**Football launching machine on a tow cart**

**Who needs it and why**
- Club and academy coaches who work alone and want the same cross, free kick or goal kick many times over.
- One coach tows the machine onto the pitch, aims it by hand and feeds it one ball at a time.

**Shots**
- Ball: size 5, 220 mm across, 0.45 kg.
- Ball speed: up to 100 km/h, with a ball every 5 s.
- Direction: 80° to either side without moving the cart.
- Elevation: level to 40° up.
- Spin: none, side spin either way, top spin, back spin, and mixtures of these.
- Every setting must stay put from shot to shot. The coach must never have to carry the weight of the machinery while aiming.

**Power**
- There is no mains at the pitch. The supply is 24 V and the drive is rated at 700 W.
- One charge lasts a one-hour session.

**Size and mass**
- Passes a 900 mm gate.
- Nothing stands higher than 1.3 m at any aim, so the coach sees over it.
- At most 100 kg, towed by one person over turf.

**Environment**
- Used outdoors in rain and strong sun, on grass.

**Safety**
- A stop button within the coach's reach cuts the drive.
- No finger can reach the moving drive from outside, except through the ball's own opening.

**Business**
- 150 machines a year.
- Mid-priced product: tooling has to pay back at that volume.
- Choice of processes and suppliers is open.

The designer's answer:

**What one shot does to the machine**

At 100 km/h the ball leaves at 27.8 m/s. I size for 31 m/s to keep a reserve, so each shot kicks back with 0.45 × 31 = 14 N s. That kick passes through every axis the coach sets by hand. My design loads are estimates until a prototype is measured:
- Pitch: 130 N m, of which 107 is recoil and 23 the head's weight.
- Roll: 120 N m.
- Yaw: 60 N m, with short peaks up to 205 N m when the head stands upright.
- Launch wheels: the squeezed ball pushes each one outward with 1 kN.

**Two wheels, each on its own motor**

A single wheel with a fixed pad is cheaper. But the ball then rolls along the pad and leaves at half the tread's speed. A 298 mm wheel would have to run at 3,560 rpm for 100 km/h, and the spin would always be the same. Two opposed wheels give the speed directly, and their difference in speed gives the spin.

The wheels measure 310 mm at the lips and 298 mm at the hollow waist, which centres the ball. Their axes are 480 mm apart, so the waists squeeze the ball by 220 − 182 = 38 mm. At 2,400 rpm the tread runs at π × 0.298 × 40 = 37 m/s. I expect 31 m/s after slip.

Each wheel sits directly on a 350 W, 3,000 rpm motor, which gives 350/314 = 1.1 N m. A belt would only add parts and guards. Each wheel gives up 7 N s × 0.149 m = 1.0 N m s per shot. With an inertia of about 0.06 kg m² that is 17 rad/s, or 7% of its speed, and the motor restores it in about a second. The ball's push bends the shaft with 1 kN × 47 mm = 47 N m, or 117 MPa at the 16 mm shoulder. The shoulder's notch raises that stress, and the keyway weakens the shaft 9 mm further on, so the motor supplier must confirm the shaft's fatigue strength as well as the bearings for that overhang.

The wheel cores are sand-cast A356, turned and broached. Rubber treads are moulded onto them.

**Rolling the whole head to turn the spin**

The head rolls about an axis 178 mm below the throat's centre, 90° to one side and 45° to the other, where the battery box is in the way. Its weight turns it with up to 27 N m. A counterweight on a 200 mm arm would need 27/(9.81 × 0.2) = 14 kg. A torsion spring of 14 N m per radian does the job instead: at 60° it leaves 27 sin 60° − 14 × 1.05 = 9 N m, and up to 11 with the play of its legs. Disc springs press a friction washer that drags with an estimated 13 N m when wet, so the unpinned head stays where it is left.

For the shot, an 8 mm index pin enters an arc of 137 mm radius, with holes every 7.5°. It carries 120/0.137 = 880 N, or 17 MPa in shear.

**Pitch by handwheel, with no separate lock**

With a clamped quadrant, the coach would hold the head with one hand and tighten with the other. I use a bought self-locking worm gearbox of 40:1, a 70 mm crank and a link to the tail of the tilt arm. A quarter turn of the crank covers −5° to 45°, in ten turns of the handwheel. The link's shortest lever about the pitch axis is 89 mm, so it carries 130/0.089 = 1.5 kN. The gearbox sees about 80 N m against its rating of 250.

The tilt arm is milled from 30 mm 6061 plate, because it holds the pitch pin, roll pin, link pin and index plunger in fixed relation.

**A turntable pinched at its rim**

A thin ball slewing ring, 300 mm across, carries the turntable. A brake at the centre would need a large force, so two clamps grip the rim at 218 mm radius. A 40 N pull on an 80 mm lever should give 1.9 kN of pinch and hold 230 N m. Against the 205 N m peak a single clamp would leave a margin of only 12%. Rain cuts the roll drag from 21 to 13 N m; the same loss here would leave it 142 N m. The two clamps stand opposite each other on tongues of the deck, and together hold 2 × 142 = 284 N m in the wet. With the cart side-on to the field, one of them is on the field side, so the coach sets it with the wheels stopped.

**A folded beam inside a plastic shell**

The head's backbone is a channel folded from 4 mm 5052 aluminium. The 1 kN push acts about 140 mm above the neutral axis, which gives roughly 30 MPa beside the roll lugs, where the chute's seat cuts the walls down. The fatigue life of the welds there has still to be worked out. Inside corners of the walls are rounded, since every shot bends them. The motor plates slide in slots, which set the gap at the lips from 145 to 195 mm.

Both covers are ASA, vacuum formed on one tool. Injection moulds for shells 920 mm long would not pay at 300 a year. The lower cover's 14 mm fixing holes surround 12 mm spacers, so it can grow in the sun.

**Steel below, on four wheels**

The pedestal is a folded 4 mm steel channel with a welded fork. Each shot puts an estimated 300 N m into its foot, and aluminium welds would fatigue there sooner than steel ones. A two-wheeled barrow would need propping at every stop, so the cart has four 260 mm pneumatic tyres, with a front axle that steers 35° each way. Its welded parts are sawn, laser cut or turned, and the slewing ring's seat is milled after welding, so it needs jigs but no moulds or dies.

**Supply, controls and cables**

Two 12 V, 20 Ah lead batteries sit in an aluminium box. Lithium would be lighter, but the mass limit doesn't call for it and the price does count. Current passes a 50 A fuse, an isolator and a contactor. The panel on the pedestal has start, stop, a lamp and one speed knob per wheel. The stop button breaks the contactor's coil circuit. The supply cable hangs in a free loop that follows the yaw, and a peg between two stops limits the turn. Two motor cables loop from the panel to the head.

**Order of assembly and service**

The cart comes first, then the slewing ring, turntable and pedestal. The pitch drive is built on the bench and screwed in as a unit. The head, apart from its index arc, is also built on the bench, then lowered on level, with the balance spring slack, and pinned. The battery box is mounted, filled and closed last. For service the panel's face comes off with its controls while the board stays on the pedestal. The upper cover lifts off to reach the launch wheels.

**Check against the brief**

- Ball speed of 100 km/h: to be tested; 112 km/h expected.
- A ball every 5 s: to be tested; recovery takes about 1 s by calculation.
- Direction: met, 90° each way against 80°, with the front wheels set straight.
- Elevation: met, −5° to 45° for the level to 40° asked.
- Spin: partly missed. The head covers 135° of the 180° of spin axes. Half of the mixtures in which top or back spin outweighs side spin are out of reach. The battery box must move back, and the roll stop along its arc, until the head rolls 82.5° to its side, just short of the pitch link; how far has to be worked out. There the beam would block the index pin's side lever, so a pull knob must replace it. The next step, 90°, would only repeat the spins of 90° to the other side.
- Settings that stay put: to be tested, in the dry and in rain. With both yaw clamps closed the yaw has 284/205, or 39%, in hand in the wet, and the pitch keeps the gearbox's backlash.
- No weight to carry while aiming: met for pitch, which locks itself; the roll drag is to be tested in the wet.
- 24 V and 700 W: met, with two motors of 350 W.
- One hour per charge: to be tested. The batteries hold 480 Wh; at the motors' full 38 A they would last half an hour at most. A ball every 5 s takes only 2 × 1.0 × 251/5 = 100 W from the wheels, but the running losses have to be measured.
- 900 mm gate: met at 726 mm over the axle ends, but only with the head turned along the cart. Across it, the head is 920 mm long.
- Height: met, about 1.15 m at the worst aim, under the 1.3 m limit.
- Mass: 88 kg of the 100 allowed, estimated with the wheel chocks, to be weighed. Towing by one person over turf is to be tested.
- Rain and sun: to be tested.
- Stop button: partly missed. It cuts the drive, but it stands 455 mm above the ground, where ISO 13850 advises at least 600, so a higher one must be added. It does not brake, and the wheels coast for up to a few minutes. A relay must brake each motor through a resistor, still to be sized.
- Fingers: met; the lower cover closes to 5 mm round the beam, its 8 mm key slots lie under the beam's flanges, and each motor is walled off from its wheel. A hand pushed through the 250 mm throat can still reach the wheels. The brief excepts that opening, and guard tubes as long as an arm would break the height and gate limits, so a yellow warning sign, 46 mm square, is stuck beside each mouth. A sign doesn't stop a hand, so a risk assessment must settle with you whether the mouths need a removable guard.
- Price: not costed. Whether the forming tool, tread mould and casting pattern pay back at 150 machines a year has to be worked out from quotes.

Two more points stay open. There is no parking brake, and a shot fired along the cart could set it rolling at 14/87 = 0.16 m/s. Four rubber chocks of about 0.35 kg come with the cart, one for each side of both rear wheels. The rolling cart carries only ½ × 87 × 0.16² = 1.1 J, which would lift half its weight 3 mm up the chocks. Whether they slide on wet grass is to be tested; if they do, the cart needs a brake. They are loose parts, which the model leaves out. The head must also be level for towing, because a head laid over toward the front can meet a steered tyre. Nothing enforces that yet: I must ask you whether a sign at the pole will do, or the steering needs a block.

The model that follows has neither the moved battery box and roll stop, with their pull knob, nor the braking relays, nor the higher stop button yet. All three changes hold up its release: the relays and the button keep people from harm, and the box gives the spins you asked for.

design.py (build123d, millimetres) builds the pieces and their assembly, and ends with product, the parts list, where each made piece names the folder of its shop programs. Its other words: bodies: what moves as one, the first standing still; joins: how the copies of a body hold; joints: a tree, each at 0 in the pose drawn; stops: copies that meet at the end of a range; loops: pins that close a linkage; couples: gears, screws, belts and cables; rolls: how it runs on the floor; springs: their two ends; cables: drawn only; order: each copy with the way it comes from, and how far; show: about six seconds of the product at work; along: threaded on before the wire is fixed; in_place: wound, tied or threaded where it sits; yearly: how many are made in a year; spec: the ratings, loads, sizes and flows of such a product; drives: what moves each axis; tools: tool points with their payload; unit: two parts of one bought reducer or screw. Part 1 of 4:

FILE: design.py
"""Two-wheel football launcher on a tow cart: yaw, pitch and roll set by hand, two driven launch wheels."""

import functools
import math

from build123d import *


# ---------------------------------------------------------------- pose and ranges
YAW, PITCH, ROLL = 3, 7, 45
YAW_LIMIT, STEER_LIMIT, POLE_LIMIT = 90, 35, 60  # the steering ends with the tyre 30 clear of the turntable
PITCH_LOW, PITCH_HIGH = -5, 45
ROLL_LOW, ROLL_HIGH, ROLL_STEP = -45, 90, 7.5  # on the battery box's side the roll ends before the head can reach the lid

# ---------------------------------------------------------------- fits and standard sizes
PIN_PLAY, END_PLAY, PRESS, LEAD_IN = 0.05, 0.2, 0.04, 0.5
WELD_PLAY = 0.8  # end play across a welded or folded pair of walls
CLEAR = {3: 3.4, 4: 4.5, 5: 5.5, 6: 6.6, 8: 9, 10: 11}
COARSE = {3: 0.5, 4: 0.7, 5: 0.8, 6: 1, 8: 1.25, 10: 1.5, 12: 1.75}
CIRCLIP = {12: (11.5, 1, 1.8), 16: (15.2, 1, 2.2), 20: (19, 1.2, 2.6)}  # DIN 471: groove, thickness, width
PIN_HEAD, PIN_BRIM, PIN_NOSE, PIN_CHAMFER = 3, 3, 2.7, 0.8  # a pin's head, and its length beyond the groove
CLINCH = {3: (4.2, 6.3, 1.5), 4: (5.4, 7.9, 2), 6: (8.7, 11, 4)}  # clinch nuts: hole, body, height
CLINCH_HOLE, STANDOFF_HOLE = CLINCH[6][0], 4.2
PANEL_PLAY, SINK_M6 = 0.4, 13.5

# ---------------------------------------------------------------- cart
WHEELBASE, TYRE_D, TYRE_W, RIM_D, RIM_W = 920, 260, 85, 100, 55
TRACK, HUB_L, HUB_BORE = 610, 75, 20
AXLE_Z = TYRE_D / 2
CHASSIS_W, CHASSIS_H, CHASSIS_Z, TUBE_WALL, TUBE_R = 100, 50, 68, 2.5, 5
CHASSIS_TOP = CHASSIS_Z + CHASSIS_H / 2
REAR_TUBE, FRONT_TUBE, CROSS_L = 50, 40, 484
PLATE_T, THIN_PLATE_T = 8, 5
DROP_W, DROP_BELOW, VENT_D = 64, 32, 8
STUB_COLLAR, STUB_THREAD, STUB_THREAD_L = 26, 12, 21
STUB_COLLAR_L = (TRACK - HUB_L - CROSS_L) / 2 - PLATE_T
STUB_JOURNAL_L = HUB_L - 0.5  # short, so that the nut clamps the bearings' inner rings
KINGPIN_D, KING_TUBE_D, KING_TUBE_L, KING_BUSH = 20, 36, 43, (20, 26, 20, 32, 3)
YOKE_R, YOKE_HORN = 25, 10
KINGPIN_X = (FRONT_TUBE + KING_TUBE_D - WHEELBASE) / 2
NOSE_GAP = 20  # from the kingpin to the chassis tube, whose end stops the yokes' horns
CHASSIS_X0, CHASSIS_X1 = KINGPIN_X + NOSE_GAP, (WHEELBASE - REAR_TUBE) / 2
NOSE_R, NOSE_L, NOSE_W = 25, 85, 74
DECK_D, DECK_HOLE, DECK_T, SEAT_DEPTH, SEAT_ID = 364, 70, 6, 1, 210  # the slewing ring's seat is milled after welding
DECK_TOP = CHASSIS_TOP + DECK_T
SEAT_Z = DECK_TOP - SEAT_DEPTH
RIB_X, RIB_L, RIB_H, RIB_TIP = 45, 115, 40, 8
BEARER_W, BEARER_L, BEARER_DX, BOX_BOLT_Y = 30, 260, 62, 110
POLE_D, POLE_WALL, POLE_L = 25, 2.5, 1030
POLE_PIN, POLE_EYE, POLE_EYE_L = 12, 30, 60
POLE_LUG_REACH, POLE_LUG_R, POLE_LUG_LAP = 42, 14, 22
POLE_LUG_Y = POLE_EYE_L / 2 + WELD_PLAY
POLE_X = -(WHEELBASE + FRONT_TUBE) / 2 - POLE_LUG_REACH
POLE_STOP_R, POLE_STOP_W = 60, 25  # a bar across the lugs stops the raised pole
HANDLE_D, HANDLE_WALL, HANDLE_HOLE, HANDLE_L, HANDLE_END = 16, 2, 16.3, 240, 22
GRIP_D, GRIP_L, GRIP_BORE = 28, 95, 15.5
POLE_DROOP = math.degrees(math.asin((CHASSIS_Z - GRIP_D / 2) / POLE_L))

# ---------------------------------------------------------------- turntable and pedestal
SLEW_OD, SLEW_RACE, SLEW_ID, SLEW_H, SLEW_OUTER_PCD, SLEW_INNER_PCD, SLEW_SCREWS = 300, 260, 220, 12, 282, 238, 6
TABLE_D, TABLE_T = 456, 15
TABLE_Z = SEAT_Z + SLEW_H
TABLE_TOP = TABLE_Z + TABLE_T
CLAMP_BAR, CLAMP_W, CLAMP_MOUTH, CLAMP_TAP, CLAMP_DRILL = 40, 36, 22.5, 13, 17
TONGUE_W, TONGUE_SLIT, TONGUE_ROOT = 40, 4, 156
CLAMP_Y = (TABLE_D - CLAMP_BAR) / 2  # a clamp's y counts outward from the yaw axis
JAW_PAD, JAW_GAP = (CLAMP_W, CLAMP_BAR / 2, 3), 0.3  # the lever draws this lining up against the rim
CLAMP_JAWS = (SLEW_H - JAW_GAP - JAW_PAD[2], SLEW_H + TABLE_T + 1)  # above the seat
CLAMP_SCREWS = [(x, CLAMP_Y + (CLAMP_MOUTH + CLAMP_BAR) / 2) for x in (-10, 10)]
LOCK_Y, LOCK_D, LOCK_STUD, LOCK_LEVER = (CLAMP_Y + TABLE_D / 2) / 2, 8, 16, 80
PEG_R, PEG_HEAD = 85, 13
STOP_ANGLE = YAW_LIMIT + 2 * math.degrees(math.asin(PEG_HEAD / 2 / PEG_R))
FOOT_W, FOOT_T, FOOT_Y = 132, 8, (-111, 20)
FOOT_BOLTS = [(x, y) for x in (-38, 38) for y in (-78, -15)]  # all between the pedestal's sides, so that the recoil doesn't bend the foot at the welds' ends
FOOT_MOUTH_W, FOOT_MOUTH_L = 44, 100  # the foot is a horseshoe, open toward the field
POST_W, POST_T, POST_R, POST_BACK, POST_TOP = 120, 4, 5, -105, 541
POST_Z = TABLE_TOP + FOOT_T
POST_FRONT = 12  # the deepest side that the brake folds
POST_WAIST, POST_SHOULDER = (-68, 370), 460  # the head's motors and cables swing past the waist
POST_NECK, POST_NECK_Z, POST_TIP = 49, 482, 32  # half widths; the upright head's cover sweeps past the neck as it pitches
POST_INSIDE = POST_BACK + POST_T
POST_CLIP = (5, 166)

# ---------------------------------------------------------------- tilt arm; its y and z count from the pitch axis
PITCH_Y, PITCH_Z, PITCH_PIN, PITCH_BUSH = -72, 516, 16, (16, 18, 12, 24, 1)
ARM_T, ARM_BACK, ROLL_RISE, HEAD_Y = 30, 22, 110, 92
ROLL_PIN, ROLL_BUSH = 20, (20, 23, 11.5, 30, 1.5)
CHEEK_T, CHEEK_R, CHEEK_FRONT, CHEEK_DROP = 10, 20, 6, 103
CHEEK_X = ARM_T / 2 + PITCH_BUSH[4] + WELD_PLAY / 2
BRIDGE_T, BRIDGE_DROP, BRIDGE_SLOT = THIN_PLATE_T, (58, 113), CHEEK_T + WELD_PLAY  # leads the cheeks' load into the pedestal's sides
WEB_GAP = PITCH_Y - POST_INSIDE
CHEEK_SPACER = (WEB_GAP + CHEEK_FRONT, 12, 2 * CHEEK_X)  # flat bar: width, thickness and length
# The pitch ends at stops in the gearbox; the arm's back and heel then still clear the pedestal by two degrees.
ARM_SWING = (math.radians(PITCH_LOW - 2), math.radians(PITCH_HIGH + 2))
NOTCH_Z = PITCH_Z + (WEB_GAP * math.cos(ARM_SWING[1]) - ARM_BACK) / math.sin(ARM_SWING[1])
WEB_NOTCH_R, WEB_NOTCH_DROP = 15, 10  # the notch's round bottom lies lower, so that the arm's edges clear it
HEEL_DROP = 30
HEEL_Y = (-WEB_GAP - HEEL_DROP * math.sin(ARM_SWING[0])) / math.cos(ARM_SWING[0])
ARM_CORNER, ARM_NOSE_H, ARM_WAIST, ARM_ARC_SLOT = 6, 48, 24, -13
NOTCH_FRONT, NOTCH_DROP = 120, 36  # room under the roll axis for the rear roll lug and the balance spring
TAIL_Y, TAIL_DROP, TAIL_R, TAIL_SLOPE = 92, 77, 16, 20

# ---------------------------------------------------------------- pitch drive: a bought worm gearbox, a crank and a link
WORM_Y, WORM_Z, GEAR_CENTRES, GEAR_RATIO = -46, 298, 50, 40
GEAR_Z = WORM_Z - GEAR_CENTRES
GEARBOX_R, GEARBOX_X, GEARBOX_TUBE, GEARBOX_PCD, GEARBOX_TAP = 46, (-28, 19), (34, 88), 70, 12  # the base is ISO 5211 F07
GEAR_HUB_D, GEAR_HUB_X, GEAR_BORE = 32, (-26, 20), 20
GEAR_KEY, GEAR_KEY_SUNK, GEAR_KEY_PROUD = (6, 36), 3.5, 2.8  # DIN 6885
SHAFT_D, SHAFT_HOLE, SPRING_PIN = 12, 16, 4
GEAR_PLATE_T, GEAR_PLATE_W, GEAR_PLATE_Z, GEAR_PLATE_TAP, GEAR_PLATE_DRILL = 20, 90, (165, 305), 19, 22
GEAR_PLATE_SCREWS = [(GEARBOX_X[0] - GEAR_PLATE_T / 2, sum(GEAR_PLATE_Z) / 2 + k * 58) for k in (-1, 0, 1)]
CRANK_R, CRANK_T, CRANK_BOSS, CRANK_EYE, COLLAR_L = 70, 8, 40, 30, 2  # a quarter turn of the crank gives the whole pitch
CRANK_X = GEAR_HUB_X[1] + COLLAR_L
LINK_L, LINK_T, LINK_W, LINK_EYE, LINK_BUSH = 235, 6, 16, 26, (12, 14, 7, 20, 1)
LINK_PIN, CRANK_SEAT, TAIL_SEAT = LINK_BUSH[0], 14, 16
LINK_SHOULDER = CRANK_X + CRANK_T + COLLAR_L
LINK_X = LINK_SHOULDER + END_PLAY / 2 + LINK_BUSH[4]
HANDWHEEL_D, HANDWHEEL_RIM, HANDWHEEL_HUB, HANDWHEEL_HUB_L, HANDWHEEL_Y, HANDWHEEL_PIN = 102, 14, 24, 24, -161, 7

# ---------------------------------------------------------------- head: x along it, y the ball's way, z = 0 at the seam
HEAD_L, HEAD_DEPTH, HEAD_END, HEAD_CROWN = 920, 360, 78, 152
BULGE_L, CROWN_R, COVER_EDGE, COVER_T, DRAFT = 255, 230, 12, 3, 3
ROLL_DROP = 178
RING_OD, RING_ID, RING_L, RING_CHAMFER = 274, 250, 26, 1.5
THROAT_D = RING_OD + 2
SEAM_HOLE, DISC_HOLE, DISC_SPACER = 5, 14, 12  # let the covers grow in the sun
BELLY_GAP, BELLY_R, KEY_SLOT = 5, 12, 8  # the lower cover closes round the beam, so that no finger passes
STRIP_W, STRIP_T, STRIP_START, STRIP_ROW = 30, 4, 141, 8
STRIP_R = HEAD_DEPTH / 2 - COVER_T - STRIP_W / 2 * math.tan(math.radians(DRAFT))
END_X = (HEAD_L - HEAD_DEPTH) / 2
SEAM_GAP, SEAM_X, SEAM_ANGLES = 0.8, 152, (-80, -30, 30, 80)
SIGN, SIGN_X, SIGN_Z = (46, 46, 0.5), 200, 38  # on the flat of the upper cover's wall, beside the throat
DISC_X, DISC_Z, DISC_D, DISC_T = 246, -28, 30, 1.5
WHEEL_X, WHEEL_D, WHEEL_WAIST, WHEEL_W = 240, 310, 298, 100
CORE_D, CORE_RIM, CORE_WEB, CORE_HUB_D, CORE_HUB_Z, CORE_DRAFT = 284, 5, 6, 44, (-44, 8), 2
CORE_GROOVE_Z, CORE_GROOVE_W, CORE_GROOVE_DEPTH = 22, 12, 2  # anchor the tread
MOTOR_D, MOTOR_L, MOTOR_Z, MOTOR_PILOT, MOTOR_PCD, MOTOR_SHAFT = 102, 83, -64, 50, 80, 16
MOTOR_CAP, MOTOR_OUTLET_Y, MOTOR_OUTLET_Z = (30, 63, 20), -57, -134  # the terminal cap's width, reach and height; the cable leaves it sideways
HUB_SCREW, HUB_TAP = 5, 12.5  # the shaft's end is DIN 332-2 DS M5
HUB_WASHER, HUB_LOCK, SPLASH_WASHER = (5.3, 25, 4), (5.4, 9, 1.8), (17, 50, 3)  # bore, outside, thickness
KEY_W, KEY_L, KEY_Z, KEY_SUNK, KEY_PROUD = 5, 32, -22, 3, 2.3  # DIN 6885
MOUNT_L, MOUNT_W, MOUNT_T, MOUNT_BOLT_X, MOUNT_BOLT_Y, MOUNT_TRAVEL = 104, 180, 10, 35, 78, 25
BEAM_W, BEAM_T, BEAM_R, BEAM_Z, BEAM_END, BEAM_FLOOR = 120, 4, 5, -152, 309, 172
BEAM_SKIRT = [(BEAM_FLOOR, -128), (195, -128), (225, -95), (BEAM_END, -95)]
BEAM_FLANGE, BEAM_FLANGE_X, BEAM_EDGE_Z, BEAM_EAR_W, BEAM_EAR_TOP = 93, 160, -92, 36, -17  # the walls' edges run level from the ends of the chute's welds
BEAM_EDGE_R, BEAM_SKIRT_R = 18, 15  # every shot bends the walls, so their inside corners are round
GUARD_T, GUARD_TOP = 3, MOTOR_Z - 1  # a bulkhead and an end plate wall each motor off from the wheel above it
MOUNT_TONGUE = (168, BEAM_W + 4)  # the motor plate covers that well at every setting of the gap
LUG_T, LUG_R, LUG_ROOT, LUG_HALF, LUG_TOP = 10, 25, 36, 70, 62
ARC_R, ARC_W, ARC_T, ARC_HOLE, ARC_FOOT_Z, ARC_FOOT_H, ARC_FOOT_X = 137, 18, 5, 8.3, -128, 20, 160
ARC_SCREWS = [(side * x, ARC_FOOT_Z) for side in (-1, 1) for x in (ARC_R, ARC_FOOT_X)]
ARC_STOP = math.degrees(math.asin((ARM_T / 2 + 5) / ARC_R))  # the head of an M6 screw meets the arm's side
CHUTE_T, CHUTE_ANGLE, CHUTE_L, CHUTE_SCREW_ANGLES = 3, 42, 356, (-34, 0, 34)
CHUTE_SCREW_Y = (HEAD_DEPTH - RING_L) / 2 - 1
RAIL_D, RAIL_L, RAIL_ANGLE, RAIL_CHAMFER = 12, 350, 19, 3
RAIL_R = RING_ID / 2 - CHUTE_T - RAIL_D / 2  # the rails centre a 220 mm ball in the throat
PLUNGER_D, PLUNGER_THREAD, PLUNGER_PIN, PLUNGER_TRAVEL = 16, 26, 8, 8
PLUNGER_L, PLUNGER_LEVER, PLUNGER_TURN, PLUNGER_SHUT = 34, 50, 90, 60  # its lever stands out on the side away from the lowered head
BEAM_BACK = HEAD_Y - BEAM_W / 2
ARC_GAP = (PLUNGER_TRAVEL - ARC_T) / 2  # the pin passes the arc by as much as it clears it when pulled
LEG_Y = (BEAM_BACK + ARC_GAP + 0.5, BEAM_BACK + ARC_GAP + PLUNGER_THREAD)  # the arm's leg, which carries the plunger and ends in the tail
INDEX_Z = ROLL_RISE - ARC_R
NOSE_Y = BEAM_BACK + BEAM_W - ROLL_BUSH[4]  # the front lug alone holds the head along the pin; the rear one floats
# The head's weight turns it with up to 27 N m. A torsion spring of 14 N m a radian, slack when the head is level, leaves 11 N m of that at most.
# Its wire is oil-tempered chrome-silicon steel, EN 10270-2 FDSiCr.
BALANCE_WIRE, BALANCE_R, BALANCE_TURNS, BALANCE_PITCH, BALANCE_BEND, BALANCE_LEGS = 6.5, 20, 10, 6.7, 13, (58, 40)
BALANCE_KNEE = math.degrees(math.acos(BALANCE_BEND / (BALANCE_R + BALANCE_BEND)))  # from the arm's leg into the coil
BALANCE_ANGLE = BALANCE_KNEE + 360 * BALANCE_TURNS + ROLL
BALANCE_L = BALANCE_PITCH * BALANCE_ANGLE / 360
BALANCE_Y, BALANCE_HOLE = NOTCH_FRONT - 6, 6.8
ARBOR_D, ARBOR_WALL, ARBOR_L = 30, 4.5, 85
# Three disc springs in series, pressed 2.4 in all, clamp the front lug with 2.5 kN, which drags with 21 N m dry and 13 wet.
DRAG_D, LINING_T, DRAG_T, DRAG_FLATS, DRAG_PITCH = 2 * LUG_R, 2, 5, 15, 1
DISC_SPRING, DISC_SPRING_FITTED, DISC_SPRINGS, DRAG_NUT = (20.4, 40, 1.5), 1.85, 3, (32, 9.6)
DRAG_STACK = LINING_T + DRAG_T + DISC_SPRINGS * DISC_SPRING_FITTED

# ---------------------------------------------------------------- control panel
SHEET_T, SHEET_R = 2, 2
PANEL_W, PANEL_TOP_W, PANEL_Z, PANEL_SHOULDER, PANEL_TOP, PANEL_DEPTH = 108, 66, 316, 425, 484, 54
PANEL_FLOOR, PANEL_FACE = POST_BACK - SHEET_T, POST_BACK - PANEL_DEPTH
GASKET_T, GASKET_GAP, GASKET_OUT, GASKET_IN = 4, 2.6, 1, 5  # foam, squeezed by 35 %
BUTTON_X, BUTTON_Z, KNOB_X, KNOB_Z = 21, 455, 25, 414
BUTTON_HOLE, POT_HOLE, LAMP_HOLE = (d + PANEL_PLAY for d in (16, 7, 8))
PANEL_POSTS, PANEL_POST_L = [(-45, 331), (45, 331), (0, 437)], PANEL_DEPTH - 2 * SHEET_T
OUTLET_X, OUTLET_Y, INLET_X, INLET_Y = 13, -120, 24, -126
MOTOR_CABLE, SUPPLY_CABLE = 9, 12
OUTLET_GLAND, INLET_GLAND = (16, 19, 23, 10), (20, 25, 27, 13)  # thread, flats, height, bore
BOARD_W, BOARD_H, BOARD_T, BOARD_Z, BOARD_LIFT, BOARD_INSET = 96, 92, 1.6, 384, 4, 4.5
BOARD_HOLES = [(i * (BOARD_W / 2 - BOARD_INSET), j * (BOARD_H / 2 - BOARD_INSET)) for i in (-1, 0, 1) for j in (-1, 1)]
BOARD_MOTOR, BOARD_PLUS, BOARD_MINUS, BOARD_CONTROL = (OUTLET_X, 33), (13.5, -25), (27.5, -25), (41, -25)  # the terminals
BOARD_POT, BOARD_LAMP, BOARD_BUTTONS = (43, 30), (-43, 17), (43, 15)  # the plugs
HEAT_PAD, HEAT_PAD_Y = (72, 20), 11  # under the MOSFETs and diodes

# ---------------------------------------------------------------- battery box
BOX_X, BOX_L, BOX_W, BOX_H = 363, 220, 380, 217
BOX_Z = CHASSIS_TOP + PLATE_T
BOX_FLOOR = BOX_Z + SHEET_T
LID_H, LID_GAP = 23, 3
DRAIN, DRAINS = (40, 5), [(i * 98, j * 150) for i in (-1, 1) for j in (-1, 1)]
VENT, VENT_PITCH, VENTS = (40, 4), 110, 3
LID_TOP = BOX_Z + BOX_H + SHEET_T
BOW_SPAN, BOW_H, BOW_D = 120, 40, 9
LATCH_Z, LATCH_SCREW_Z, LATCH_SCREW_X, CATCH_Z, CATCH_SCREW_Z, CATCH_SCREW_X = 280, 227, 6, 302, 312, 6
SOCKET_Y, SOCKET_Z, SOCKET_D, SOCKET_L, PLUG_L = -120, 280, 25, 22, 46
BATTERY_L, BATTERY_W, BATTERY_H, BATTERY_Y, POST_X, PAD_T = 181, 77, 167, 38.6, 75, 3
LINER_T, LINER_W = 2, 15  # foam tape, 3 thick before the batteries squeeze it
TRAY_X, TRAY_Y, TRAY_H = BATTERY_L / 2 + LINER_T + SHEET_T, BATTERY_Y + BATTERY_W / 2 + LINER_T + SHEET_T, 25
BATTERY_Z = BOX_FLOOR + SHEET_T + PAD_T
BATTERY_TOP = BATTERY_Z + BATTERY_H
BAR_W, BAR_T, ROD_Y, ROD_L = 30, 5, 88, 195
CONTACTOR_AT, FUSE_AT, UNIT_SCREW_X, UNIT_FOOT, STUD_X = (0, -143), (30, 145), 40, 4, 16  # from the box's middle
CONTACTOR_H, FUSE_H, STUD_H = 55, 22, 8
CONTROL_FUSE_AT, CHARGE_FUSE_AT, GUARD_AT = (-40, -175), (40, 174), (40, -175)
SMALL_W, SMALL_H, SMALL_SCREW_X, SMALL_STUD_X = 16, 24, 24, 8
ISOLATOR_AT, CHARGER_AT, ISOLATOR_D, CHARGER_D = (-65, 215), (65, 270), 22, 20  # in the far end
MOTOR_CLIP, SUPPLY_CLIP, CLIP_LEG = (MOTOR_CABLE, 13, 7, 12), (SUPPLY_CABLE, 15, 8.8, 15), 1.6  # cable, its reach from the screw and rise, band

X, Y, Z = Vector(1, 0, 0), Vector(0, 1, 0), Vector(0, 0, 1)
UP = (Align.CENTER, Align.CENTER, Align.MIN)
DOWN = (Align.CENTER, Align.CENTER, Align.MAX)


def seat(frame, point, way, across=None):
    """A place in a frame, with its z along way."""
    return frame * Plane(origin=point, x_dir=across, z_dir=way).location


def polar(radius, angle):
    return radius * math.cos(math.radians(angle)), radius * math.sin(math.radians(angle))


def led_in_hole(d):
    """A through bore with a lead-in; the locations lie on the face that it is entered from."""
    CounterSinkHole(d / 2, d / 2 + LEAD_IN, counter_sink_angle=90)


def bent_section(points, thickness, radius):
    """The section of a bent sheet whose middle runs through the points."""
    with BuildSketch() as section:
        for side in (Side.LEFT, Side.RIGHT):
            with BuildLine():
                FilletPolyline(*points, radius=radius + thickness / 2)
                offset(amount=thickness / 2, side=side)
            make_face()
    return section.sketch


def tube_section(width, height):
    with BuildSketch() as section:
        RectangleRounded(width, height, TUBE_R)
        RectangleRounded(width - 2 * TUBE_WALL, height - 2 * TUBE_WALL, TUBE_R - TUBE_WALL, mode=Mode.SUBTRACT)
    return section.sketch


def folded_tray(corners, height):
    """A sheet on z = 0 with a flange folded up along each side of the outline (anticlockwise)."""
    bend, relief, gap = SHEET_R + SHEET_T, 1, 0.2
    with BuildPart() as tray:
        with BuildSketch() as floor:
            Polygon(*corners, align=None)
            offset(amount=-bend, kind=Kind.INTERSECTION)
        extrude(amount=SHEET_T)
        points = [Vector(c) for c in corners]
        for before, a, b, after in zip(points[-1:] + points[:-1], points, points[1:] + points[:1], points[2:] + points[:2]):
            along = (b - a).normalized()
            start, end = (math.tan(math.radians(along.get_angle(v)) / 2) for v in (a - before, after - b))
            with BuildSketch(Plane(a + along * (bend * start + relief), x_dir=Z.cross(along), z_dir=along)):
                with Locations((bend, bend)):
                    Circle(bend)
                    Circle(SHEET_R, mode=Mode.SUBTRACT)
                Rectangle(bend, bend, align=Align.MIN, mode=Mode.INTERSECT)
            extrude(amount=(b - a).length - bend * (start + end) - 2 * relief)
            with BuildSketch(Plane(a + along * (SHEET_T * start + gap), x_dir=Z.cross(along), z_dir=along)):
                with Locations((0, bend)):
                    Rectangle(SHEET_T, height - bend, align=Align.MIN)
            extrude(amount=(b - a).length - SHEET_T * (start + end) - 2 * gap)
    return tray.part


# ================================================================ cart
def make_chassis_tube():
    with BuildPart() as tube:
        extrude(Plane.YZ * tube_section(CHASSIS_W, CHASSIS_H), amount=CHASSIS_X1 - CHASSIS_X0)
    return tube.part


def make_rear_axle_tube():
    with BuildPart() as tube:
        extrude(Plane.XZ * tube_section(REAR_TUBE, REAR_TUBE), amount=CROSS_L / 2, both=True)
    return tube.part


def make_front_axle_tube():
    with BuildPart() as tube:
        extrude(Plane.XZ * tube_section(FRONT_TUBE, FRONT_TUBE), amount=CROSS_L / 2, both=True)
    return tube.part


def make_drop_plate():
    """Closes an axle tube and carries the stub axle above it."""
    with BuildPart() as plate:
        with BuildSketch() as outline:
            Rectangle(DROP_W, AXLE_Z - CHASSIS_Z + DROP_BELOW, align=(Align.CENTER, Align.MAX))
            fillet(outline.vertices().group_by(Axis.Y)[0], PLATE_T)
            Circle(DROP_W / 2)
        extrude(amount=PLATE_T)
        Hole((HUB_BORE + 0.3) / 2)
        with Locations((0, CHASSIS_Z - AXLE_Z)):
            Hole(VENT_D / 2)  # vents the tube
    return plate.part


def make_stub_axle():
    with BuildPart() as axle:
        Cylinder(HUB_BORE / 2, PLATE_T, align=DOWN)
        Cylinder(STUB_COLLAR / 2, STUB_COLLAR_L, align=UP)
        with Locations((0, 0, STUB_COLLAR_L)):
            Cylinder((HUB_BORE - PIN_PLAY) / 2, STUB_JOURNAL_L, align=UP)
            Cylinder(STUB_THREAD / 2, STUB_JOURNAL_L + STUB_THREAD_L, align=UP)  # M12
        rims = axle.edges().filter_by(GeomType.CIRCLE).group_by(Axis.Z)
        chamfer(rims[0] + rims[-1] + rims[-2].sort_by(SortBy.RADIUS)[-1:], 1)
    return axle.part


def make_nose_plate():
    with BuildPart() as plate:
        with BuildSketch() as outline:
            Polygon((0, -NOSE_R), (NOSE_L / 2, -NOSE_W / 2), (NOSE_L, -NOSE_W / 2), (NOSE_L, NOSE_W / 2), (NOSE_L / 2, NOSE_W / 2), (0, NOSE_R), align=None)
            fillet(outline.vertices().group_by(Axis.X)[-1], PLATE_T)
            Circle(NOSE_R)
        extrude(amount=PLATE_T)
        with Locations((0, 0, PLATE_T)):
            led_in_hole(KINGPIN_D)
    return plate.part


def make_kingpin_tube():
    with BuildPart() as tube:
        Cylinder(KING_TUBE_D / 2, KING_TUBE_L)
        Hole(KING_BUSH[1] / 2)
        chamfer(tube.edges().filter_by(GeomType.CIRCLE), 0.5)
    return tube.part


def make_kingpin_yoke():
    """Wraps the kingpin tube, and ties it to the front axle tube. At full lock a horn lies flat on the chassis tube's end."""
    back, wall = -KING_TUBE_D / 2, (CHASSIS_W - TUBE_WALL) / 2
    horn = [tuple((Rot(0, 0, STEER_LIMIT) * Pos(NOSE_GAP, wall + side * YOKE_HORN / 2)).position)[:2] for side in (-1, 1)]
    with BuildPart() as yoke:
        with BuildSketch():
            Polygon((back, 0), polar(YOKE_R, STEER_LIMIT), *horn, (back, horn[1][1]), align=None)
            mirror(about=Plane.XZ)
            Circle(YOKE_R)
            with Locations((back, 0)):
                SlotCenterToCenter(KING_TUBE_D, KING_TUBE_D + 0.3, mode=Mode.SUBTRACT)
        extrude(amount=THIN_PLATE_T)
    return yoke.part


DECK_SCREWS = [polar(SLEW_OUTER_PCD / 2, 30 + k * 360 / SLEW_SCREWS) for k in range(SLEW_SCREWS)]
TABLE_SCREWS = [polar(SLEW_INNER_PCD / 2, k * 360 / SLEW_SCREWS) for k in range(SLEW_SCREWS)]
YAW_STOPS = [polar(PEG_R, side * STOP_ANGLE) for side in (-1, 1)]


TONGUE_SCREWS, TONGUE_END = [(x, side * y) for side in (-1, 1) for x, y in CLAMP_SCREWS], CLAMP_Y + CLAMP_BAR + 4


def deck_blank():
    """Each of the two tongues carries a yaw clamp, and gives as its jaws close."""
    with BuildPart() as blank:
        with BuildSketch() as outline:
            Circle(DECK_D / 2)
            Rectangle(TONGUE_W, 2 * TONGUE_END)
            tips = outline.vertices().group_by(Axis.Y)
            fillet(tips[0] + tips[-1], PLATE_T)
            with GridLocations(TONGUE_W + TONGUE_SLIT, 2 * TONGUE_END, 2, 2):
                SlotOverall(2 * (TONGUE_END - TONGUE_ROOT), TONGUE_SLIT, rotation=90, mode=Mode.SUBTRACT)
        extrude(amount=DECK_T)
        Hole(DECK_HOLE / 2)  # welded to the chassis tube through here too
        with Locations(*DECK_SCREWS):
            Hole(CLEAR[6] / 2)
        with Locations(*YAW_STOPS, *TONGUE_SCREWS):
            Hole(CLEAR[8] / 2)
    return blank.part


def make_deck():
    """One milled level centres and carries the slewing ring, and runs out over the tongues to the clamps."""
    with BuildPart() as deck:
        add(deck_blank())
        with BuildSketch(Plane.XY.offset(DECK_T)):
            Circle((SLEW_OD + END_PLAY) / 2)
            Rectangle(TONGUE_W + TONGUE_SLIT, 2 * TONGUE_END)
            Circle(SEAT_ID / 2, mode=Mode.SUBTRACT)
        extrude(amount=-SEAT_DEPTH, mode=Mode.SUBTRACT)
    return deck.part


def make_yaw_clamp():
    """Stands on a tongue of the deck, and pinches the turntable's rim between its lined lower jaw and the lever's stud."""
    with BuildPart() as clamp:
        with BuildSketch(Plane.YZ):
            with Locations((CLAMP_Y, 0)):
                Rectangle(CLAMP_BAR, CLAMP_BAR, align=Align.MIN)
            with Locations((CLAMP_Y, CLAMP_JAWS[0])):
                Rectangle(CLAMP_MOUTH, CLAMP_JAWS[1] - CLAMP_JAWS[0], align=Align.MIN, mode=Mode.SUBTRACT)
        extrude(amount=CLAMP_W / 2, both=True)
        with Locations((0, LOCK_Y, CLAMP_BAR)):
            Hole(LOCK_D / 2, CLAMP_BAR - CLAMP_JAWS[1])  # M8
        with Locations(*CLAMP_SCREWS):
            Cylinder(8 / 2, CLAMP_TAP, align=UP, mode=Mode.SUBTRACT)  # M8
            Cylinder(6.8 / 2, CLAMP_DRILL, align=UP, mode=Mode.SUBTRACT)
    return clamp.part


def make_deck_rib():
    with BuildPart() as rib:
        with BuildSketch():
            Polygon((0, 0), (0, -RIB_H), (RIB_TIP, -RIB_H), (RIB_L, -RIB_TIP), (RIB_L, 0), align=None)
        extrude(amount=THIN_PLATE_T / 2, both=True)
    return rib.part


def make_box_bearer():
    with BuildPart() as bearer:
        with BuildSketch():
            RectangleRounded(BEARER_W, BEARER_L, PLATE_T)
        extrude(amount=PLATE_T)
        with GridLocations(0, 2 * BOX_BOLT_Y, 1, 2):
            Hole(8 / 2)  # M8
    return bearer.part


def make_pole_lug():
    """About the hinge; it laps over the top of the axle tube."""
    tube_top, raised = FRONT_TUBE / 2, Rot(0, 0, 180 - POLE_LIMIT)
    tip = [tuple((raised * Pos(POLE_STOP_R + POLE_STOP_W / 2 + 5, -POLE_D / 2 - rise)).position)[:2] for rise in (PLATE_T + 5, -5)]
    with BuildPart() as lug:
        with BuildSketch() as outline:
            Polygon((-POLE_LUG_R, -POLE_LUG_R), (POLE_LUG_REACH, -POLE_LUG_R), (POLE_LUG_REACH, tube_top), (POLE_LUG_REACH + POLE_LUG_LAP, tube_top),
                    (POLE_LUG_REACH + POLE_LUG_LAP, tube_top + PLATE_T), *tip, align=None)
            fillet([v for v in outline.vertices() if v.X < 0], 6)
        extrude(amount=THIN_PLATE_T)
        with Locations((0, 0, THIN_PLATE_T)):
            led_in_hole(POLE_PIN)
    return lug.part


def make_pole_stop():
    with BuildPart() as stop:
        Box(POLE_STOP_W, 2 * POLE_LUG_Y, PLATE_T, align=UP)
    return stop.part


def make_pole_eye():
    with BuildPart() as eye:
        Box(POLE_EYE, POLE_EYE, POLE_EYE_L)
        with Locations((0, 0, POLE_EYE_L / 2)):
            led_in_hole(POLE_PIN)
    return eye.part


def make_pole():
    """Along x, from the hinge at the origin."""
    with BuildPart() as pole:
        with BuildSketch(Plane.YZ.offset(POLE_EYE / 2)):
            Circle(POLE_D / 2)
            Circle(POLE_D / 2 - POLE_WALL, mode=Mode.SUBTRACT)
        extrude(amount=POLE_L + HANDLE_END - POLE_EYE / 2)
        with Locations(Plane.XZ.shift_origin((POLE_L, 0, 0))):
            Hole(HANDLE_HOLE / 2)
    return pole.part


def make_pole_handle():
    with BuildPart() as handle:
        Cylinder(HANDLE_D / 2, HANDLE_L)
        Hole(HANDLE_D / 2 - HANDLE_WALL)
    return handle.part


def headed_pin(d, grip, tight=0):
    """Head above z = 0; the length under it is pressed in, and beyond the grip lies a DIN 471 groove."""
    groove, thickness, _ = CIRCLIP[d]
    with BuildPart() as pin:
        Cylinder(d / 2 + PIN_BRIM, PIN_HEAD, align=UP)
        Cylinder((d - PIN_PLAY) / 2, grip + END_PLAY + thickness + PIN_NOSE, align=DOWN)
        ends = pin.edges().filter_by(GeomType.CIRCLE).group_by(Axis.Z)
        chamfer(ends[0] + ends[-1], PIN_CHAMFER)
        if tight:
            Cylinder((d + PRESS) / 2, tight, align=DOWN)
        with BuildSketch(Plane.XY.offset(-grip - END_PLAY / 2)):
            Circle(d)
            Circle(groove / 2, mode=Mode.SUBTRACT)
        extrude(amount=-thickness - 0.1, mode=Mode.SUBTRACT)
    return pin.part


KINGPIN_GRIP = CHASSIS_H + 2 * PLATE_T + WELD_PLAY
POLE_PIN_GRIP = 2 * (POLE_LUG_Y + THIN_PLATE_T) + WELD_PLAY
PITCH_PIN_GRIP = 2 * (CHEEK_X + CHEEK_T) + WELD_PLAY
ROLL_PIN_GRIP = ARM_BACK + BEAM_BACK + BEAM_W + LUG_T
ROLL_PIN_L = math.ceil(ROLL_PIN_GRIP + DRAG_STACK + DRAG_NUT[1] + 2 * DRAG_PITCH)
ROLL_FLATS_L = ROLL_PIN_L - ROLL_PIN_GRIP - LINING_T / 2


def make_kingpin():
    return headed_pin(KINGPIN_D, KINGPIN_GRIP, PLATE_T)


def make_pole_pin():
    return headed_pin(POLE_PIN, POLE_PIN_GRIP, THIN_PLATE_T)


def make_pitch_pin():
    return headed_pin(PITCH_PIN, PITCH_PIN_GRIP, CHEEK_T)


def make_roll_pin():
    """Pressed into the arm under its head; the far end is M20 x 1, with two flats that hold the drag washer."""
    with BuildPart() as pin:
        Cylinder(ROLL_PIN / 2 + PIN_BRIM, PIN_HEAD, align=UP)
        Cylinder((ROLL_PIN - PIN_PLAY) / 2, ROLL_PIN_L, align=DOWN)
        ends = pin.edges().filter_by(GeomType.CIRCLE).group_by(Axis.Z)
        chamfer(ends[0] + ends[-1], PIN_CHAMFER)
        Cylinder((ROLL_PIN + PRESS) / 2, ROLL_PIN, align=DOWN)
        with BuildSketch(Plane.XY.offset(-ROLL_PIN_L)):
            with GridLocations(0, DRAG_FLATS + ROLL_PIN, 1, 2):
                Rectangle(ROLL_PIN, ROLL_PIN)
        extrude(amount=ROLL_FLATS_L, mode=Mode.SUBTRACT)
    return pin.part


DRAG_WINDOW = (ROLL_PIN + END_PLAY, DRAG_FLATS + PIN_PLAY)


def make_drag_washer():
    """Its broached window fits the pin's flats, so that the drag acts at once in both directions."""
    with BuildPart() as washer:
        with BuildSketch():
            Circle(DRAG_D / 2)
            Rectangle(*DRAG_WINDOW, mode=Mode.SUBTRACT)
        extrude(amount=DRAG_T)
    return washer.part


def make_balance_spring():
    """Rolling away from the box winds it tighter."""
    knee = -math.sqrt((BALANCE_R + BALANCE_BEND)**2 - BALANCE_BEND**2)
    with BuildPart() as spring:
        with BuildLine():
            Line((0, -BALANCE_LEGS[0]), (0, knee))
            CenterArc((BALANCE_BEND, knee), BALANCE_BEND, 180, -BALANCE_KNEE)
        with BuildSketch(Plane.XZ.offset(BALANCE_LEGS[0])):
            Circle(BALANCE_WIRE / 2)
        sweep()
        with BuildSketch(Plane.XY.offset(-BALANCE_WIRE / 2 - 0.1)):
            Circle(BALANCE_R + BALANCE_WIRE / 2 + 0.1)
            Circle(BALANCE_R - BALANCE_WIRE / 2 - 0.1, mode=Mode.SUBTRACT)
        extrude(amount=BALANCE_L + BALANCE_WIRE + 0.2)
        with Locations(Plane((*polar(BALANCE_R, ROLL), BALANCE_L), z_dir=polar(1, ROLL + 90))):
            Cylinder(BALANCE_WIRE / 2, BALANCE_LEGS[1], align=UP)
    return spring.part


def make_spring_arbor():
    with BuildPart() as arbor:
        Cylinder(ARBOR_D / 2, ARBOR_L, align=UP)
        Hole(ARBOR_D / 2 - ARBOR_WALL)
    return arbor.part


# ================================================================ turntable and pedestal
def make_turntable():
    with BuildPart() as table:
        Cylinder(TABLE_D / 2, TABLE_T, align=DOWN)
        with Locations(*TABLE_SCREWS):
            CounterSinkHole(CLEAR[6] / 2, SINK_M6 / 2, counter_sink_angle=90)
        with Locations(*FOOT_BOLTS):
            Hole(10 / 2)  # M10
        with Locations((PEG_R, 0)):
            Hole(8 / 2)  # M8
    return table.part


def make_pedestal_foot():
    with BuildPart() as foot:
        with BuildSketch():
            with Locations((0, sum(FOOT_Y) / 2)):
                RectangleRounded(FOOT_W, FOOT_Y[1] - FOOT_Y[0], FOOT_T)
            with Locations((0, FOOT_Y[1])):
                SlotOverall(2 * FOOT_MOUTH_L, FOOT_MOUTH_W, rotation=90, mode=Mode.SUBTRACT)
        extrude(amount=FOOT_T)
        with Locations(*FOOT_BOLTS):
            Hole(CLEAR[10] / 2)
    return foot.part


def make_pedestal():
    """A folded channel, open toward the field; z counts from the floor."""
    x, y = (POST_W - POST_T) / 2, POST_BACK + POST_T / 2
    with BuildPart() as post:
        extrude(Plane.XY.offset(POST_Z) * bent_section([(-x, POST_FRONT), (-x, y), (x, y), (x, POST_FRONT)], POST_T, POST_R), amount=POST_TOP - POST_Z, dir=Z)
        with BuildSketch(Plane.YZ):  # the sides taper
            Polygon((POST_FRONT, POST_Z), (POST_FRONT, POST_TOP), (POST_WAIST[0], POST_TOP), POST_WAIST, align=None)
        extrude(amount=POST_W, both=True, mode=Mode.SUBTRACT)
        with BuildSketch(Plane.XZ):  # shoulders clear the head, and the notch takes the tilt arm
            Polygon((POST_NECK, POST_SHOULDER), (POST_W, POST_SHOULDER), (POST_W, POST_TOP), (POST_TIP, POST_TOP), (POST_NECK, POST_NECK_Z), align=None)
            mirror(about=Plane.YZ)
            with Locations((0, NOTCH_Z - WEB_NOTCH_DROP)):  # the cheeks' inner welds end below it, at their spacer
                RectangleRounded(2 * CHEEK_X, POST_TOP, WEB_NOTCH_R, align=(Align.CENTER, Align.MIN))
        extrude(amount=POST_W, both=True, mode=Mode.SUBTRACT)
        with Locations(Plane.XZ.offset(-POST_BACK)):
            with Locations((0, WORM_Z)):
                Hole(SHAFT_HOLE / 2, POST_T)
            with Locations(*GEAR_PLATE_SCREWS):
                Hole(CLEAR[8] / 2, POST_T)
            with Locations(POST_CLIP):
                Hole(CLINCH_HOLE / 2, POST_T)
            with Locations(*PANEL_POSTS):
                Hole(4 / 2, POST_T)  # M4
    return post.part


def make_pivot_cheek():
    with BuildPart() as cheek:
        with BuildSketch():
            Polygon((-WEB_GAP, CHEEK_R), (-WEB_GAP, -CHEEK_DROP), (CHEEK_FRONT, -CHEEK_DROP), (CHEEK_FRONT, -BRIDGE_DROP[0]), polar(CHEEK_R, -45), (0, CHEEK_R), align=None)
            Circle(CHEEK_R)
        extrude(amount=CHEEK_T)
        with Locations((0, 0, CHEEK_T)):
            led_in_hole(PITCH_PIN)
    return cheek.part


def make_cheek_spacer():
    """Closes the box of web, cheeks and bridge under the arm's heel, as the rolled head's recoil twists the fork."""
    with BuildPart() as spacer:
        Box(*CHEEK_SPACER)
    return spacer.part


def make_pedestal_bridge():
    """The cheeks stand out through its slots, and are welded to it from the front; y counts from the pitch axis."""
    with BuildPart() as bridge:
        with BuildSketch():
            with Locations((0, -BRIDGE_DROP[0])):
                Rectangle(POST_W - 2 * POST_T, BRIDGE_DROP[1] - BRIDGE_DROP[0], align=(Align.CENTER, Align.MAX))
            with GridLocations(2 * CHEEK_X + CHEEK_T, 0, 2, 1):
                Rectangle(BRIDGE_SLOT, CHEEK_DROP, align=(Align.CENTER, Align.MAX), mode=Mode.SUBTRACT)
        extrude(amount=BRIDGE_T)
    return bridge.part


def arm_outline():
    """The tilt arm from the side, about the pitch axis: x toward the field, y up."""
    top, slot_back, notch = ROLL_RISE + ARM_T / 2, BEAM_BACK - LUG_T - 2, ROLL_RISE - NOTCH_DROP
    tail = [(TAIL_Y + y, z - TAIL_DROP) for y, z in (polar(side * TAIL_R, 90 - TAIL_SLOPE) for side in (-1, 1))]
    knees = [(leg, z + (y - leg) * math.tan(math.radians(TAIL_SLOPE))) for leg, (y, z) in zip(LEG_Y, tail)]
    nose, chin, waist = (NOSE_Y, ROLL_RISE - ARM_NOSE_H), (ARM_CORNER, -HEEL_DROP), (LEG_Y[1], ARM_WAIST)
    at = lambda *points: [v for v in outline.vertices() if any(math.dist((v.X, v.Y), p) < 0.1 for p in points)]
    with BuildSketch() as outline:
        Polygon((-ARM_BACK, top), (-ARM_BACK, 0), (HEEL_Y, -HEEL_DROP), chin, (slot_back, ARM_ARC_SLOT - ARM_CORNER), (LEG_Y[0], ARM_ARC_SLOT - ARM_CORNER),
                knees[0], *tail, knees[1], waist, nose, (NOSE_Y, top), (NOTCH_FRONT, top), (NOTCH_FRONT, notch), (slot_back, notch), (slot_back, top), align=None)
        fillet(at((-ARM_BACK, 0), chin, knees[0], waist, nose), 2 * ARM_CORNER)
        fillet(at(knees[1], (NOTCH_FRONT, notch), (slot_back, notch)), ARM_CORNER)
        with Locations((TAIL_Y, -TAIL_DROP)):
            Circle(TAIL_R)
        with Locations(((slot_back + LEG_Y[0]) / 2, ARM_ARC_SLOT - ARM_CORNER)):
            Circle((LEG_Y[0] - slot_back) / 2, mode=Mode.SUBTRACT)  # the index arc passes here
    return outline.sketch


ARM_BORES = [(Plane.XY.offset(ARM_T / 2).location, PITCH_BUSH[1]), (Plane.YX.offset(ARM_T / 2).location, PITCH_BUSH[1]), (Pos(TAIL_Y, -TAIL_DROP, ARM_T / 2), TAIL_SEAT),
             (Plane((-ARM_BACK, ROLL_RISE, 0), z_dir=-X).location, ROLL_PIN)]


def make_tilt_arm():
    with BuildPart() as arm:
        extrude(arm_outline(), amount=ARM_T / 2, both=True)
        for place, d in ARM_BORES:
            with Locations(place):
                led_in_hole(d)
        with Locations(Plane((sum(LEG_Y) / 2, INDEX_Z, 0), z_dir=X)):
            Cylinder(PLUNGER_D / 2, PLUNGER_THREAD, mode=Mode.SUBTRACT)  # M16 x 1.5
        with Locations(Plane((BALANCE_Y, ROLL_RISE - NOTCH_DROP, 0), z_dir=Y)):
            Hole(BALANCE_HOLE / 2, NOTCH_DROP)
    return arm.part


# ================================================================ pitch drive
def tail_at(pitch):
    """Where the arm's tail pin stands, as y and z on the turntable."""
    tail = (Rot(pitch, 0, 0) * Pos(0, TAIL_Y, -TAIL_DROP)).position
    return PITCH_Y + tail.Y, PITCH_Z + tail.Z


def crank_at(pitch):
    """The angle of the crank above level that gives a pitch."""
    y, z = tail_at(pitch)
    span = math.hypot(y - WORM_Y, z - GEAR_Z)
    return math.degrees(math.atan2(z - GEAR_Z, y - WORM_Y) - math.acos((span**2 + CRANK_R**2 - LINK_L**2) / (2 * span * CRANK_R)))


def handwheel_at(pitch):
    return GEAR_RATIO * (crank_at(pitch) - crank_at(PITCH))


GEARBOX_SCREWS = [polar(GEARBOX_PCD / 2, 45 + 90 * k) for k in range(4)]
GEAR_PLATE_HOLES = [Plane((POST_INSIDE - WORM_Y, z - GEAR_Z, GEAR_PLATE_T / 2), z_dir=-X).location for _, z in GEAR_PLATE_SCREWS]
GEAR_PLATE_CORNER, GEAR_PLATE_BORE = (POST_INSIDE - WORM_Y, GEAR_PLATE_Z[0] - GEAR_Z), 25


def make_gear_plate():
    """Stands edge-on against the pedestal's web and carries the gearbox; about the crank's axis, x toward the field."""
    with BuildPart() as plate:
        with Locations(GEAR_PLATE_CORNER):
            Box(GEAR_PLATE_W, GEAR_PLATE_Z[1] - GEAR_PLATE_Z[0], GEAR_PLATE_T, align=Align.MIN)
        Hole(GEAR_PLATE_BORE / 2)  # clears the crank shaft's end
        with Locations(*GEARBOX_SCREWS):
            Hole(CLEAR[8] / 2)
        with Locations(*GEAR_PLATE_HOLES):
            Hole(8 / 2, GEAR_PLATE_TAP)  # M8
            Hole(6.8 / 2, GEAR_PLATE_DRILL)
    return plate.part


def make_crank():
    lean = math.degrees(math.acos((CRANK_BOSS - CRANK_EYE) / 2 / CRANK_R))
    with BuildPart() as crank:
        with BuildSketch():
            Polygon((0, 0), (CRANK_R, 0), tuple(Vector(CRANK_R, 0) + polar(CRANK_EYE / 2, lean))[:2], polar(CRANK_BOSS / 2, lean), align=None)
            mirror(about=Plane.XZ)
            Circle(CRANK_BOSS / 2)
            with Locations((CRANK_R, 0)):
                Circle(CRANK_EYE / 2)
        extrude(amount=CRANK_T)
        Hole((GEAR_BORE + 0.3) / 2)
        with Locations((CRANK_R, 0, CRANK_T)):
            led_in_hole(CRANK_SEAT)
    return crank.part


# A spigot's diameter and length, a collar's, and a journal's up to its circlip.
LINK_GRIP = LINK_BUSH[2] + END_PLAY / 2
CRANK_SHAFT = (GEAR_BORE, CRANK_T, GEAR_BORE + 8, COLLAR_L, GEAR_BORE, GEAR_HUB_X[1] - GEAR_HUB_X[0])
CRANK_PIN = (CRANK_SEAT + PRESS, CRANK_T - LEAD_IN, LINK_BUSH[3], COLLAR_L, LINK_PIN, LINK_GRIP)
TAIL_PIN = (TAIL_SEAT + PRESS, ARM_T - 2, TAIL_SEAT + 6, LINK_SHOULDER - ARM_T / 2, LINK_PIN, LINK_GRIP)
CRANK_KEY = Pos(GEAR_BORE / 2 - GEAR_KEY_SUNK, 0, COLLAR_L + CRANK_SHAFT[5] / 2)


def collar_pin(spigot_d, spigot_l, collar_d, collar_l, d, grip):
    """The spigot lies under z = 0; above the collar the journal ends in a DIN 471 groove."""
    groove, thickness, _ = CIRCLIP[d]
    with BuildPart() as pin:
        Cylinder(spigot_d / 2, spigot_l, align=DOWN)
        Cylinder(collar_d / 2, collar_l, align=UP)
        Cylinder((d - PIN_PLAY) / 2, collar_l + grip + END_PLAY + thickness + PIN_NOSE, align=UP)
        ends = pin.edges().filter_by(GeomType.CIRCLE).group_by(Axis.Z)
        chamfer(ends[0] + ends[-1], PIN_CHAMFER)
        with BuildSketch(Plane.XY.offset(collar_l + grip + END_PLAY / 2)):
            Circle(d)
            Circle(groove / 2, mode=Mode.SUBTRACT)
        extrude(amount=thickness + 0.1, mode=Mode.SUBTRACT)
    return pin.part


def make_crank_shaft():
    with BuildPart() as shaft:
        add(collar_pin(*CRANK_SHAFT))
        with Locations(CRANK_KEY):
            add(make_key(*GEAR_KEY), mode=Mode.SUBTRACT)
    return shaft.part


def make_crank_pin():
    return collar_pin(*CRANK_PIN)


def make_tail_pin():
    return collar_pin(*TAIL_PIN)

def make_pitch_link():
    """Its bushes go in from z = 0."""
    with BuildPart() as link:
        with BuildSketch() as outline:
            Rectangle(LINK_L, LINK_W, align=(Align.MIN, Align.CENTER))
            with Locations((0, 0), (LINK_L, 0)):
                Circle(LINK_EYE / 2)
            fillet([v for v in outline.vertices() if abs(abs(v.Y) - LINK_W / 2) < 0.1], LINK_W)
        extrude(amount=-LINK_T)
        with Locations((0, 0), (LINK_L, 0)):
            led_in_hole(LINK_BUSH[1])
    return link.part


# ================================================================ head
def wall_y(z, inset=0):
    """Half the depth of the covers at a height, inset from their outside."""
    return HEAD_DEPTH / 2 - inset - abs(z) * math.tan(math.radians(DRAFT))


def make_beam():
    """A folded channel; its flanges carry the motor plates, and four ears carry the lower cover."""
    y, floor, flange = (BEAM_W - BEAM_T) / 2, BEAM_Z + BEAM_T / 2, MOTOR_Z - BEAM_T / 2
    hat = [(-BEAM_FLANGE, flange), (-y, flange), (-y, floor), (y, floor), (y, flange), (BEAM_FLANGE, flange)]
    ear = [(BEAM_FLANGE, flange), *[(wall_y(z, COVER_T + BEAM_T / 2), z) for z in (flange, BEAM_EAR_TOP)]]
    with BuildPart() as beam:
        extrude(Plane.YZ * bent_section(hat, BEAM_T, BEAM_R), amount=BEAM_END, both=True)
        for x in (-DISC_X, DISC_X):
            for side in (-1, 1):
                extrude(Plane.YZ.offset(x) * bent_section([(side * y, z) for y, z in ear], BEAM_T, BEAM_R), amount=BEAM_EAR_W / 2, both=True)
        with BuildSketch(Plane.XZ) as cut:
            Polygon((BEAM_FLOOR, BEAM_Z - 1), (BEAM_END, BEAM_Z - 1), *BEAM_SKIRT[::-1], align=None)  # opens the ends round the motors
            fillet([v for v in cut.vertices() if any(math.dist((v.X, v.Y), corner) < 0.1 for corner in BEAM_SKIRT[::2])], BEAM_SKIRT_R)
            mirror(about=Plane.YZ)
            RectangleRounded(2 * BEAM_FLANGE_X, -2 * BEAM_EDGE_Z, BEAM_EDGE_R)
            Circle(RING_ID / 2)  # the chute's seat
        extrude(amount=HEAD_DEPTH, both=True, mode=Mode.SUBTRACT)
        with BuildSketch(Plane.XY.offset(MOTOR_Z)):
            with Locations(*MOUNT_BOLTS):
                SlotCenterToCenter(MOUNT_TRAVEL, CLEAR[8])  # set the gap between the wheels
        extrude(amount=-BEAM_T, mode=Mode.SUBTRACT)
        with Locations(*BEAM_NUTS):
            Hole(CLINCH_HOLE / 2, BEAM_T + 1)
        with Locations(BALANCE_SEAT):
            Hole(BALANCE_HOLE / 2, BEAM_T)
    return beam.part


def guard_plate(bottom, corner):
    """Fills the beam's channel from a height up to the motor plate; y is the head's z."""
    with BuildPart() as plate:
        with BuildSketch() as outline:
            with Locations((0, bottom)):
                Rectangle(BEAM_W - 2 * BEAM_T, GUARD_TOP - bottom, align=(Align.CENTER, Align.MIN))
            fillet(outline.vertices().group_by(Axis.Y)[0], corner)
        extrude(amount=-GUARD_T)
    return plate.part


def make_beam_bulkhead():
    return guard_plate(BEAM_Z + BEAM_T, BEAM_R + 3)  # its open corners drain the beam


def make_beam_end_plate():
    return guard_plate(BEAM_SKIRT[-1][1], 1)


def make_chute():
    with BuildPart() as chute:
        with BuildSketch(Plane.XZ):
            Circle(RING_ID / 2)
            Circle(RING_ID / 2 - CHUTE_T, mode=Mode.SUBTRACT)
            Polygon((0, 0), polar(RING_OD, -90 - CHUTE_ANGLE), polar(RING_OD, -90 + CHUTE_ANGLE), align=None, mode=Mode.INTERSECT)
        extrude(amount=CHUTE_L / 2, both=True)
        with Locations(*CHUTE_SCREWS):
            Hole(CLEAR[5] / 2, 2 * CHUTE_T)
    return chute.part


def make_guide_rail():
    with BuildPart() as rail:
        Cylinder(RAIL_D / 2, RAIL_L)
        chamfer(rail.edges().filter_by(GeomType.CIRCLE), RAIL_CHAMFER)  # leads the ball on
    return rail.part


RING_HOLES = [Plane((*polar(RING_OD / 2, a - 90), CHUTE_SCREW_Y - HEAD_DEPTH / 2), z_dir=polar(1, a - 90)).location for a in CHUTE_SCREW_ANGLES]


def make_throat_ring():
    """The mouth lies on z = 0, and the ring runs down from it."""
    with BuildPart() as ring:
        Cylinder(RING_OD / 2, RING_L, align=DOWN)
        Hole(RING_ID / 2)
        chamfer(ring.edges().filter_by(GeomType.CIRCLE).group_by(Axis.Z)[-1], RING_CHAMFER)
        with Locations(*RING_HOLES):
            Hole(5 / 2, RING_L)  # M5
    return ring.part


def make_roll_lug():
    """About the roll axis; the face on z = 0 lies against the beam, and takes the bush's flange."""
    base = ROLL_DROP + BEAM_Z
    with BuildPart() as lug:
        with BuildSketch() as outline:
            Polygon((-LUG_ROOT, base), polar(LUG_R, 200), polar(LUG_R, -20), (LUG_ROOT, base), (LUG_HALF, base), (LUG_HALF, LUG_TOP), (-LUG_HALF, LUG_TOP), (-LUG_HALF, base), align=None)
            fillet([v for v in outline.vertices() if v.Y > 0], 6)
            Circle(LUG_R)
            with Locations((0, ROLL_DROP)):
                Circle(RING_ID / 2 + 4, mode=Mode.SUBTRACT)  # clears the chute's weld
        extrude(amount=-LUG_T)
        led_in_hole(ROLL_BUSH[1])
    return lug.part


on_arc = lambda roll: polar(ARC_R, -90 - roll)  # the place that stands before the plunger at a roll
ARC_STOPS = [on_arc(ROLL_HIGH + ARC_STOP), on_arc(ROLL_LOW - ARC_STOP)]
INDEX_HOLES = [hole for k in range(round(180 / ROLL_STEP) + 1) if math.dist(hole := on_arc(k * ROLL_STEP - 90), ARC_STOPS[1]) > ARC_HOLE]


def make_index_arc():
    """About the roll axis."""
    foot = ARC_FOOT_Z + ROLL_DROP
    with BuildPart() as arc:
        with BuildSketch() as outline:
            Circle(ARC_R + ARC_W / 2)
            Circle(ARC_R - ARC_W / 2, mode=Mode.SUBTRACT)
            split(bisect_by=Plane.XZ)
            with Locations((ARC_R, 0)):
                Rectangle(ARC_W, foot, align=(Align.CENTER, Align.MIN))
            with Locations(((ARC_R + ARC_FOOT_X) / 2, foot)):
                Rectangle(ARC_FOOT_X - ARC_R + ARC_W, ARC_FOOT_H)
            mirror(about=Plane.YZ)
            fillet([v for v in outline.vertices() if v.Y > 1], 4)
        extrude(amount=ARC_T)
        with Locations(*INDEX_HOLES):
            Hole(ARC_HOLE / 2)
        with Locations(*[(x, foot) for x, _ in ARC_SCREWS], *ARC_STOPS):
            Hole(CLEAR[6] / 2)
    return arc.part


MOTOR_SCREWS = [polar(MOTOR_PCD / 2, 45 + 90 * k) for k in range(4)]
MOUNT_HOLES = [(i * MOUNT_BOLT_X, j * MOUNT_BOLT_Y) for i in (-1, 1) for j in (-1, 1)]
MOUNT_BOLTS = [(side * WHEEL_X + x, y) for side in (-1, 1) for x, y in MOUNT_HOLES]


def make_motor_plate():
    with BuildPart() as plate:
        with BuildSketch() as outline:
            Rectangle(MOUNT_L, MOUNT_W)
            Rectangle(*MOUNT_TONGUE)
            fillet(outline.vertices(), MOUNT_T)
        extrude(amount=-MOUNT_T)
        Hole((MOTOR_PILOT + 0.6) / 2)
        with Locations(*MOTOR_SCREWS):
            CounterSinkHole(CLEAR[6] / 2, SINK_M6 / 2, counter_sink_angle=90)
        with Locations(*MOUNT_HOLES):
            Hole(8 / 2)  # M8
    return plate.part


def core_section(stock=0):
    """Half the section of a launch wheel's core, with stock on the faces that are turned."""
    lean = math.tan(math.radians(CORE_DRAFT))
    rim, web, half = CORE_D / 2 - CORE_RIM, CORE_WEB / 2, WHEEL_W / 2
    low, high = CORE_HUB_Z[0] - stock, CORE_HUB_Z[1] + stock
    rim_r = lambda z: rim - (half - z) * lean
    hub_r = lambda z: CORE_HUB_D / 2 + (-CORE_HUB_Z[0] - abs(z)) * lean
    outside = [(CORE_D / 2 + stock, -half - stock), (CORE_D / 2 + stock + half * lean / 2 * bool(stock), 0), (CORE_D / 2 + stock, half + stock)]
    with BuildSketch() as section:
        Polygon((0, low), (hub_r(low), low), (hub_r(web), -web), (rim_r(web), -web), (rim_r(half + stock), -half - stock), *outside,
                (rim_r(half + stock), half + stock), (rim_r(web), web), (hub_r(web), web), (hub_r(high), high), (0, high), align=None)
        fillet([v for v in section.vertices() if abs(abs(v.Y) - web) < 0.01], 4)
    return section.sketch
